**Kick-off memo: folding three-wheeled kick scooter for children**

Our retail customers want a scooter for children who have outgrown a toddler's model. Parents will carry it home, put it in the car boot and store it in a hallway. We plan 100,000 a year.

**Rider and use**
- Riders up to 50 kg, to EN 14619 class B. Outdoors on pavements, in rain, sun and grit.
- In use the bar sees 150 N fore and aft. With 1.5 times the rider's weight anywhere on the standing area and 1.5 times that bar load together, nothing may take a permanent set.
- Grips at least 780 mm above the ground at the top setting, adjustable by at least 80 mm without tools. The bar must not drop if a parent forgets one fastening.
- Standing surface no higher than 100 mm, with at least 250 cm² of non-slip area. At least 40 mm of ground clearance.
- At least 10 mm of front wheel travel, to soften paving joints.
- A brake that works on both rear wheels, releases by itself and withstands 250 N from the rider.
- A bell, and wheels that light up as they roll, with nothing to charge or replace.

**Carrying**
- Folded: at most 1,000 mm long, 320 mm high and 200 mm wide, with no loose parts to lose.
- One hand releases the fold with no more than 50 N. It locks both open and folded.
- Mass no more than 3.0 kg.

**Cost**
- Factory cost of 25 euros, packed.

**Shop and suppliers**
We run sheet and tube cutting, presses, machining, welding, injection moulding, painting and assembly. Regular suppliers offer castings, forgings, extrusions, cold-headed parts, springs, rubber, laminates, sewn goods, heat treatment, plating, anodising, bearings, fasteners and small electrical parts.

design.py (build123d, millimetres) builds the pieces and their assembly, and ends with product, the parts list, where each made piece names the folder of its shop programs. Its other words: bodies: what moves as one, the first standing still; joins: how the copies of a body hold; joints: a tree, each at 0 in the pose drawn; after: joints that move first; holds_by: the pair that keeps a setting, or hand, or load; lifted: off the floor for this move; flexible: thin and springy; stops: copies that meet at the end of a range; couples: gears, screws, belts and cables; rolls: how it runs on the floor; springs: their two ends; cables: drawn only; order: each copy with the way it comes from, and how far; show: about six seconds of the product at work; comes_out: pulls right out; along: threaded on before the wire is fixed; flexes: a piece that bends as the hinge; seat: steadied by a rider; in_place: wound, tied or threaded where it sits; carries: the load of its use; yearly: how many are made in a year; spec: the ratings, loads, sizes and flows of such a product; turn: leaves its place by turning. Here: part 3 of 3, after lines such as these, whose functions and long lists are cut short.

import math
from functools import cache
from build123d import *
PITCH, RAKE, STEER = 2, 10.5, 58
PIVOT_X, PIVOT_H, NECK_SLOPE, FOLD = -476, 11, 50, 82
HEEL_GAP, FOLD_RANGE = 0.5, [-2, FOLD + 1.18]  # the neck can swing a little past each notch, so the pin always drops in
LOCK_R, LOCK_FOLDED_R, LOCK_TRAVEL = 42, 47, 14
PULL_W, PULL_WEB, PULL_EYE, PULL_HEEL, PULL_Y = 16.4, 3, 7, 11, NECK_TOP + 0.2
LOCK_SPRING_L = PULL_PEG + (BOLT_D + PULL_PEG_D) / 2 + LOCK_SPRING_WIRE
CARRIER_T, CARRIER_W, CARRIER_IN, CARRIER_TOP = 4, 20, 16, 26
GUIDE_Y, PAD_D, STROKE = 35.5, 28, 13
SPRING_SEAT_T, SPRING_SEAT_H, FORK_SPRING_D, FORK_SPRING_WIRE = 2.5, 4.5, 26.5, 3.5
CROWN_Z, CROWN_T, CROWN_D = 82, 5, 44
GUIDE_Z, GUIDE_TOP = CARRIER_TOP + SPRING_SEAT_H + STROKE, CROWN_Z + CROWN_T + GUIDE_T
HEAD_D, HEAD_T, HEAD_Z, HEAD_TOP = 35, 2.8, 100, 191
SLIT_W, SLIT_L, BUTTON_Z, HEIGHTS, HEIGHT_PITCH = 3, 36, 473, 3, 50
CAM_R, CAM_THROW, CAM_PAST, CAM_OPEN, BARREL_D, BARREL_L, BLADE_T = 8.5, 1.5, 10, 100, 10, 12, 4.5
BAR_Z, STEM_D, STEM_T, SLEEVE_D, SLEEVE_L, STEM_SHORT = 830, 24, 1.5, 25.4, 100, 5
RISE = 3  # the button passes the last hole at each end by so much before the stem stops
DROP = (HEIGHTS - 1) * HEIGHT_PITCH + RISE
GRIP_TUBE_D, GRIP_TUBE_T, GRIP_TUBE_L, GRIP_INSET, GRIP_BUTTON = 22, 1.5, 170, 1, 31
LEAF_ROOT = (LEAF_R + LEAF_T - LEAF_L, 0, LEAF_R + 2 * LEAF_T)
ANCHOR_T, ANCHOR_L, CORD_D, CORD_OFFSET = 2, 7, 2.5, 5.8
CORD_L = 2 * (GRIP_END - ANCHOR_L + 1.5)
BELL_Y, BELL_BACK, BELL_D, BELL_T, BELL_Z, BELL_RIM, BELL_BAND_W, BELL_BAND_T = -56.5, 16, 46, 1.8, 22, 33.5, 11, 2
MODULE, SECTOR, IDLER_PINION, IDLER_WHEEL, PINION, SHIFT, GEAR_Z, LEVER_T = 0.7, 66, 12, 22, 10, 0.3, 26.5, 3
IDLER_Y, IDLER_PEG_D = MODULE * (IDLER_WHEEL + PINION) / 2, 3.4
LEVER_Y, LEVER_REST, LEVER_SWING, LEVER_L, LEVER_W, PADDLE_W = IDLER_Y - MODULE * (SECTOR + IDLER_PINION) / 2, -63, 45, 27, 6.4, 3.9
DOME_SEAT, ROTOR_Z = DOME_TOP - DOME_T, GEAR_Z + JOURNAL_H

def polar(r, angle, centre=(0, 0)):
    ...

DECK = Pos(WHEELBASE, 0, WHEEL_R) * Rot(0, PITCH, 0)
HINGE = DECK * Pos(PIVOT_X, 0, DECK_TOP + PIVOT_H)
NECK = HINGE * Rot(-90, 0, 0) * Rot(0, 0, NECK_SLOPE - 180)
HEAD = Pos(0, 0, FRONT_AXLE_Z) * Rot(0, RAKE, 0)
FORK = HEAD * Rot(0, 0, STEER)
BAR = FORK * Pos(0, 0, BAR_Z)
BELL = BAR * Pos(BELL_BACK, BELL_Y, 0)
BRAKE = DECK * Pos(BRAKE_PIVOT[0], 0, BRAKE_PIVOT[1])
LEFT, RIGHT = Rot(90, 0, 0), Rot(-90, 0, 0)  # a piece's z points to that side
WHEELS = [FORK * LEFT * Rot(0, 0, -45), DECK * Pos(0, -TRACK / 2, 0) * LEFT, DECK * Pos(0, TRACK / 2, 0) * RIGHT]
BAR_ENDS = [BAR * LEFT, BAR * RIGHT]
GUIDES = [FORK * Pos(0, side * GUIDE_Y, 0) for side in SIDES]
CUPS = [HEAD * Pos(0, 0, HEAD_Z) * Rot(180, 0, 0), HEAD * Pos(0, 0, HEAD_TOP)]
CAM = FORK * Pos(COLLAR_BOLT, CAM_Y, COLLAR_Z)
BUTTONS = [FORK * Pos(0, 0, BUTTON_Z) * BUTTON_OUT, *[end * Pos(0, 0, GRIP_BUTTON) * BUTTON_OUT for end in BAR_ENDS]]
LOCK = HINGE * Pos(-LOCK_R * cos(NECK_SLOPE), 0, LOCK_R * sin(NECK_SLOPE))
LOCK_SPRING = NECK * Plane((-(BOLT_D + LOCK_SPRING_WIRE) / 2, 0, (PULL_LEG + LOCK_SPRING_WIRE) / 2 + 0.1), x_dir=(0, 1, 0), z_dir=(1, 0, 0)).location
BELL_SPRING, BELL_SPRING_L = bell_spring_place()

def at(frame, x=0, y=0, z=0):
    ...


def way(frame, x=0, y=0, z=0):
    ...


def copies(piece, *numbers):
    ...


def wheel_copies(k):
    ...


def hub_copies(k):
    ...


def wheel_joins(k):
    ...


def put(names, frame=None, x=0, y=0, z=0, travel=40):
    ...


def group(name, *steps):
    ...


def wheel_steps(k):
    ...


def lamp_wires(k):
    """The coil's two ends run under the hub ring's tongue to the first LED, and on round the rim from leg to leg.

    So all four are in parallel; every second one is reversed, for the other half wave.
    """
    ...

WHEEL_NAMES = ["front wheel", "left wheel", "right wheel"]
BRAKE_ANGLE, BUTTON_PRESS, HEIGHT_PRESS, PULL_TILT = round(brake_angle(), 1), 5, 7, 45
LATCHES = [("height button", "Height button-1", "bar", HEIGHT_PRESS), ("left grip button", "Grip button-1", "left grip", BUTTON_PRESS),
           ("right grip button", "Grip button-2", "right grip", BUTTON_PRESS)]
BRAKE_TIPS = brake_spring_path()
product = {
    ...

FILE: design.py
    "bodies": {
        "deck": ["Deck-1", "Pivot bolt-1", "Wave washer-1", "Sleeve screw-1", *copies("Pivot shim", 1, 2)],
        "fender": ["Fender-1"],
        "neck": ["Neck-1", "Head tube-1", *copies("Headset cup", 1, 2), "Lock spring-1",
                 *copies("Ball ring", 1, 2)],  # the ball rings roll round at half the fork's speed
        "pull": ["Release pull-1", "Lock pin-1", "Lock screw-1"],
        "fork": [*[f"{piece}-1" for piece in ("Steerer", "Crown", "Crown race", "Top race", "Locknut", "Column", "Lower clamp", "Clamp screw",
                                              "Clamp nut", "Grip holder", "Collar", "Saddle washer", "Cam bolt", "Adjusting nut", "Barrel nut",
                                              "Stop screw")],
                 *[f"{piece}-{n}" for piece in ("Guide", "Guide bush", "Guide plug", "Fork spring") for n in (1, 2)]],
        "carriers": ["Front axle-1", "Sleeve screw-3", *hub_copies(0),
                     *[f"{piece}-{n}" for piece in ("Guide rod", "Spring seat", "Axle carrier", "Rod nut", "Front spacer") for n in (1, 2)]],
        "cam": ["Cam lever-1"],
        "bar": ["Stem-1", "Cross sleeve-1", "Height button leg-1", "Elastic cord-1"],  # the cord hangs between the grips
        "left grip": [f"{piece}-1" for piece in ("Grip tube", "Grip", "Grip button leg", "Cord anchor", "Bell base", "Bell screw", "Lever pin",
                                                 "Bell spring", "Bell post", "Bell dome", "Bell cap")],
        "right grip": ["Grip tube-2", "Grip-2", "Grip button leg-2", "Cord anchor-2"],
        **{name: [button] for name, button, *_ in LATCHES},
        "bell lever": ["Bell lever-1"],
        "bell idler": ["Bell idler-1"],
        "bell rotor": ["Bell rotor-1", *copies("Striker", 1, 2)],  # the strikers lie loose on their pins, and fly out
        **{name: wheel_copies(k) for k, name in enumerate(WHEEL_NAMES)},
    },

    "joins": [
        # TIG fillets: each cheek along its foot outside, and its tab from below, to the skin and to the rail; no bead is modelled
        # The welded deck is solution-treated, straightened and aged to T6 before its pivot holes are reamed
        *[[piece, "Deck-1", "weld"] for piece in ("Cheek-1", "Cheek-2", "Rear support-1")],
        ["Head tube-1", "Neck-1", "weld"], ["Cross sleeve-1", "Stem-1", "weld"],
        ["Steerer-1", "Crown-1", "weld"],  # from below, clear of the race's seat
        *[[guide, "Crown-1", "weld"] for guide in copies("Guide", 1, 2)],  # projection welds under their flanges
        ["Grip sheet-1", "Deck-1", "glue"], ["Nose cap-1", "Deck-1", "snap"], ["Grip holder-1", "Column-1", "snap"],
        ["Crown race-1", "Steerer-1", "press"], *[[cup, "Head tube-1", "press"] for cup in copies("Headset cup", 1, 2)],
        *[[f"{a}-{n}", f"{b}-{n}", how] for n in (1, 2)
          for a, b, how in (("Guide bush", "Guide", "snap"), ("Guide plug", "Guide", "press"), ("Grip", "Grip tube", "press"))],
        *[[piece, "Column-1", "clamp"] for piece in ("Steerer-1", "Lower clamp-1", "Collar-1")],
        ["Adjusting nut-1", "Collar-1", "clamp"],  # the closed cam pulls the nut onto the lug; with the cam open it is free
        # Thread locker, on the machine screws that have no locking nut, and on the cam bolt's fixed end
        *[[f"Sleeve screw-{n + 1}", f"{bolt}-1", "glue"] for n, bolt in enumerate(("Pivot bolt", "Brake bolt", "Front axle", "Rear axle"))],
        ["Lock screw-1", "Lock pin-1", "glue"], ["Cam bolt-1", "Barrel nut-1", "glue"], ["Stop screw-1", "Column-1", "glue"],
        ["Bell base-1", "Grip tube-1", "clamp"], ["Bell post-1", "Bell base-1", "press"], ["Lever pin-1", "Bell base-1", "press"],
        ["Bell post-1", "Bell dome-1", "stake"], ["Bell cap-1", "Bell dome-1", "glue"],
        # A snap button's spring spreads in its tube, and the button in its hole locates it
        ["Height button leg-1", "Stem-1", "clamp"], *[[f"Grip button leg-{n}", f"Grip tube-{n}", "clamp"] for n in (1, 2)],
        *[join for k in range(3) for join in wheel_joins(k)],
    ],

    "joints": [
        {"name": "brake", "type": "hinge", "on": "deck", "moves": "fender", "at": at(BRAKE), "axis": [0, 1, 0], "range": [0, BRAKE_ANGLE]},
        {"name": "fold", "type": "hinge", "on": "deck", "moves": "neck", "at": at(HINGE), "axis": [0, 1, 0], "range": FOLD_RANGE, "lifted": True,
         "after": {"lock": LOCK_TRAVEL, "steer": -STEER}, "holds_by": ["Lock pin-1", "Cheek-1"]},  # in the notches, at 0 and at FOLD
        {"name": "lock", "type": "slide", "on": "neck", "moves": "pull", "at": at(LOCK), "axis": way(NECK, 1), "range": [0, LOCK_TRAVEL]},
        {"name": "steer", "type": "hinge", "on": "neck", "moves": "fork", "at": at(HEAD, z=HEAD_Z), "axis": way(HEAD, z=1), "holds_by": "hand"},
        {"name": "suspension", "type": "slide", "on": "fork", "moves": "carriers", "at": at(FORK, z=GUIDE_Z), "axis": way(FORK, z=1),
         "range": [0, STROKE]},
        {"name": "cam", "type": "hinge", "on": "fork", "moves": "cam", "at": at(CAM), "axis": way(FORK, z=1), "range": [0, CAM_OPEN],
         "holds_by": ["Cam lever-1", "Saddle washer-1"]},
        {"name": "height", "type": "slide", "on": "fork", "moves": "bar", "at": at(FORK, z=BUTTON_Z), "axis": way(FORK, z=1),
         "range": [-DROP, RISE], "after": {"cam": CAM_OPEN, "height button": HEIGHT_PRESS},
         "holds_by": ["Height button-1", "Column-1"]},  # at each of the three holes; between them the cam's clamp holds
        *[{"name": name, "type": "slide", "on": "bar", "moves": name, "at": at(end), "axis": way(end, z=1), "range": [-inward, GRIP_TUBE_L],
           "comes_out": True, "after": {f"{name} button": BUTTON_PRESS}}  # out of the sleeve, it hangs on the cord or in the holder
          for name, end, inward in zip(("left grip", "right grip"), BAR_ENDS, (-BELL_Y - (BELL_BAND_W + SLEEVE_L) / 2, 2 * GRIP_INSET))],
        *[{"name": name, "type": "hinge", "on": body, "moves": name, "at": at(place, *LEAF_ROOT), "axis": way(place, y=1),
           "range": [0, press], "flexes": button} for (name, button, body, press), place in zip(LATCHES, BUTTONS)],
        {"name": "bell", "type": "hinge", "on": "left grip", "moves": "bell lever", "at": at(BELL, 0, LEVER_Y, GEAR_Z), "axis": way(BELL, z=-1),
         "range": [0, LEVER_SWING]},
        {"name": "idler", "type": "hinge", "on": "left grip", "moves": "bell idler", "at": at(BELL, 0, IDLER_Y, GEAR_Z), "axis": way(BELL, z=-1)},
        {"name": "rotor", "type": "hinge", "on": "left grip", "moves": "bell rotor", "at": at(BELL, z=ROTOR_Z), "axis": way(BELL, z=-1)},
        {"name": "front wheel", "type": "hinge", "on": "carriers", "moves": "front wheel", "at": at(FORK), "axis": way(FORK, y=1)},
        *[{"name": name, "type": "hinge", "on": "deck", "moves": name, "at": at(wheel), "axis": [0, 1, 0]}
          for name, wheel in zip(WHEEL_NAMES[1:], WHEELS[1:])],
    ],
    "stops": [
        {"joint": "brake", "at": 0, "between": ["Fender-1", "Deck-1"]}, {"joint": "brake", "at": BRAKE_ANGLE, "between": ["Fender-1", "Tread-2"]},
        {"joint": "fold", "at": FOLD_RANGE[0], "between": ["Neck-1", "Deck-1"]},
        {"joint": "fold", "at": FOLD_RANGE[1], "between": ["Cam lever-1", "Fender-1"]},
        {"joint": "lock", "at": 0, "between": ["Lock pin-1", "Cheek-1"]}, {"joint": "lock", "at": LOCK_TRAVEL, "between": ["Lock pin-1", "Neck-1"]},
        {"joint": "suspension", "at": 0, "between": ["Guide rod-1", "Guide bush-1"]},
        {"joint": "suspension", "at": STROKE, "between": ["Spring seat-1", "Guide-1"]},
        {"joint": "cam", "at": 0, "between": ["Cam lever-1", "Collar-1"]}, {"joint": "cam", "at": CAM_OPEN, "between": ["Cam lever-1", "Cam bolt-1"]},
        *[{"joint": "height", "at": end, "between": ["Stem-1", "Stop screw-1"]} for end in (-DROP, RISE)],
        *[{"joint": "bell", "at": angle, "between": ["Bell lever-1", "Bell base-1"]} for angle in (0, LEVER_SWING)],
    ],
    "couples": [{"follows": "idler", "drive": "bell", "ratio": -SECTOR / IDLER_PINION, "between": ["Bell idler-1", "Bell lever-1"]},
                {"follows": "rotor", "drive": "idler", "ratio": -IDLER_WHEEL / PINION, "between": ["Bell rotor-1", "Bell idler-1"]}],
    "springs": [
        *[{"copy": f"Fork spring-{n}", "from": ["carriers", at(place, z=CARRIER_TOP + SPRING_SEAT_T)], "to": ["fork", at(place, z=CROWN_Z)]}
          for n, place in zip((1, 2), GUIDES)],
        {"copy": "Lock spring-1", "from": ["deck", at(LOCK_SPRING)], "to": ["pull", at(LOCK_SPRING, z=LOCK_SPRING_L)]},
        {"copy": "Brake spring-1", "from": ["deck", at(BRAKE * LEFT, *BRAKE_TIPS[0])], "to": ["fender", at(BRAKE * LEFT, *BRAKE_TIPS[2])]},
        {"copy": "Elastic cord-1", "from": ["left grip", at(BAR, 0, -CORD_L / 2, CORD_OFFSET)],
         "to": ["right grip", at(BAR, 0, CORD_L / 2, CORD_OFFSET)]},
        {"copy": "Bell spring-1", "from": ["bell lever", at(BELL_SPRING)], "to": ["left grip", at(BELL_SPRING, z=BELL_SPRING_L)]},
    ],
    "rolls": {"along": [-1, 0, 0], "wheels": [[name, f"Tread-{k + 1}"] for k, name in enumerate(WHEEL_NAMES)]},
    "cables": [wire for k in range(3) for wire in lamp_wires(k)],
    "order": [
        put("Deck-1"), put(copies("Cheek", 1, 2), DECK, z=1), put("Rear support-1", DECK, z=-1),
        put("Nose cap-1", DECK, -1), put("Grip sheet-1", DECK, z=1),
        put("Brake spring-1", DECK, z=1), put("Fender-1", DECK, z=1), put("Brake bolt-1", DECK, y=-1, travel=70), put("Sleeve screw-2", DECK, y=1),
        *[wheel_steps(k) for k in range(3)],
        put("Centre spacer-1", DECK, 1), put("Rear spacer-1", DECK, y=-1), put("Rear spacer-2", DECK, y=1), put("@left wheel", DECK, y=-1),
        put("@right wheel", DECK, y=1), put("Rear axle-1", DECK, y=-1, travel=130), put("Sleeve screw-4", DECK, y=1),
        group("pull", put("Release pull-1"), put("Lock spring-1", NECK, z=1)),
        group("neck", put("Neck-1"), put("Head tube-1", HEAD, -1), *[put(f"Headset cup-{n}", place, z=1) for n, place in zip((1, 2), CUPS)],
              {**put("@pull", NECK, *polar(1, PULL_TILT), travel=60),
               "turn": {"at": at(NECK, PULL_HEEL, PULL_Y), "axis": way(NECK, z=1), "angle": PULL_TILT}}),
        # The pivot bolt goes through the slack spring's eye; then the pull is drawn up by its hook until the lock pin passes
        put("@neck", NECK, 1, travel=80), put(copies("Pivot shim", 1, 2), DECK, -1), put("Pivot bolt-1", DECK, y=-1),
        put("Wave washer-1", DECK, y=1), put("Sleeve screw-1", DECK, y=1), put("Lock pin-1", DECK, y=-1), put("Lock screw-1", DECK, y=1),
        group("fork", put("Crown-1"), put("Steerer-1", FORK, z=1), put(copies("Guide", 1, 2), FORK, z=1, travel=60),
              put("Crown race-1", FORK, z=1, travel=200),
              *[put(copies(piece, 1, 2), FORK, z=1, travel=90) for piece in ("Guide bush", "Guide rod")],
              *[put(copies(piece, 1, 2), FORK, z=-1, travel=80) for piece in ("Fork spring", "Spring seat", "Axle carrier", "Rod nut")],
              put("@front wheel", FORK, z=-1, travel=90), put(copies("Front spacer", 1, 2), FORK, z=-1, travel=70),
              put("Front axle-1", FORK, y=-1, travel=60), put("Sleeve screw-3", FORK, y=1), put(copies("Guide plug", 1, 2), FORK, z=1),
              put("Ball ring-1", FORK, z=1, travel=200)),
        put("@fork", FORK, z=-1, travel=200), *[put(piece, FORK, z=1, travel=100) for piece in ("Ball ring-2", "Top race-1", "Locknut-1")],
        group("column", put("Column-1"), put("Lower clamp-1", FORK, z=-1), put("Grip holder-1", FORK, z=1), put("Collar-1", FORK, z=1),
              put("Saddle washer-1", FORK, y=-1), put("Cam lever-1", FORK, y=-1), put("Barrel nut-1", FORK, z=1), put("Cam bolt-1", FORK, y=1),
              put("Adjusting nut-1", FORK, y=1)),
        group("dome", put("Bell dome-1"), put("Bell post-1", BELL, z=-1)),
        group("bell", put("Bell base-1"),
              *[put(piece, BELL, z=1) for piece in ("Bell lever-1", "Lever pin-1", "Bell spring-1", "Bell idler-1", "Bell rotor-1",
                                                    copies("Striker", 1, 2), "@dome", "Bell cap-1")]),
        group("left grip", put("Grip tube-1"), put(["Grip button leg-1", "Grip button-1"], BAR, y=1, travel=80), put("@bell", BAR, y=-1, travel=150),
              put("Bell screw-1", BAR, z=-1), put("Cord anchor-1", BAR, y=-1)),
        group("right grip", put("Grip tube-2"), put(["Grip button leg-2", "Grip button-2"], BAR, y=-1, travel=80), put("Cord anchor-2", BAR, y=1)),
        group("bar", put("Stem-1"), put("Cross sleeve-1", FORK, z=1), put(["Height button leg-1", "Height button-1"], FORK, z=-1, travel=180),
              put("@left grip", BAR, y=-1, travel=60), put("@right grip", BAR, y=1, travel=60), {"put": ["Elastic cord-1"], "in_place": "threaded"},
              put("Grip-1", BAR, y=-1, travel=110), put("Grip-2", BAR, y=1, travel=110)),
        put("@column", FORK, z=1, travel=80), put("Clamp screw-1", FORK, y=-1), put("Clamp nut-1", FORK, y=1), put("@bar", FORK, z=1, travel=190),
        put("Stop screw-1", FORK, 1),
    ],
    "show": [
        {"move": {"steer": -STEER, "bell": LEVER_SWING}, "seconds": 0.8},
        {"move": {"roll": 300, "bell": 0, "suspension": STROKE / 2}, "light": True, "seconds": 1.5},
        {"move": {"roll": 380, "brake": BRAKE_ANGLE}, "seconds": 0.7},
        {"move": {"brake": 0, "suspension": 0, "lock": LOCK_TRAVEL}, "light": False, "seconds": 0.6},
        {"move": {"fold": FOLD}, "seconds": 1.8},
        {"move": {"lock": LOCK_FOLDED_R - LOCK_R}, "seconds": 0.5},
    ],
    "carries": [{"on": ["Deck-1"], "newtons": 490}],
    "seat": "Deck-1",  # the rider stands and balances it; left alone it tips at about 4.5 degrees on its narrow track
    "spec": {"grams": 3000,
             "loads": [{"joint": "brake", "newtons": 250}, {"joint": "lock", "newtons": 60}, {"joint": "cam", "newtons": 100},
                       {"on": "Cross sleeve-1", "newtons": 150, "way": [1, 0, 0]}],
             "work": [{"drive": "bell", "by": "finger", "out": "rotor", "travel": 540}]},
}
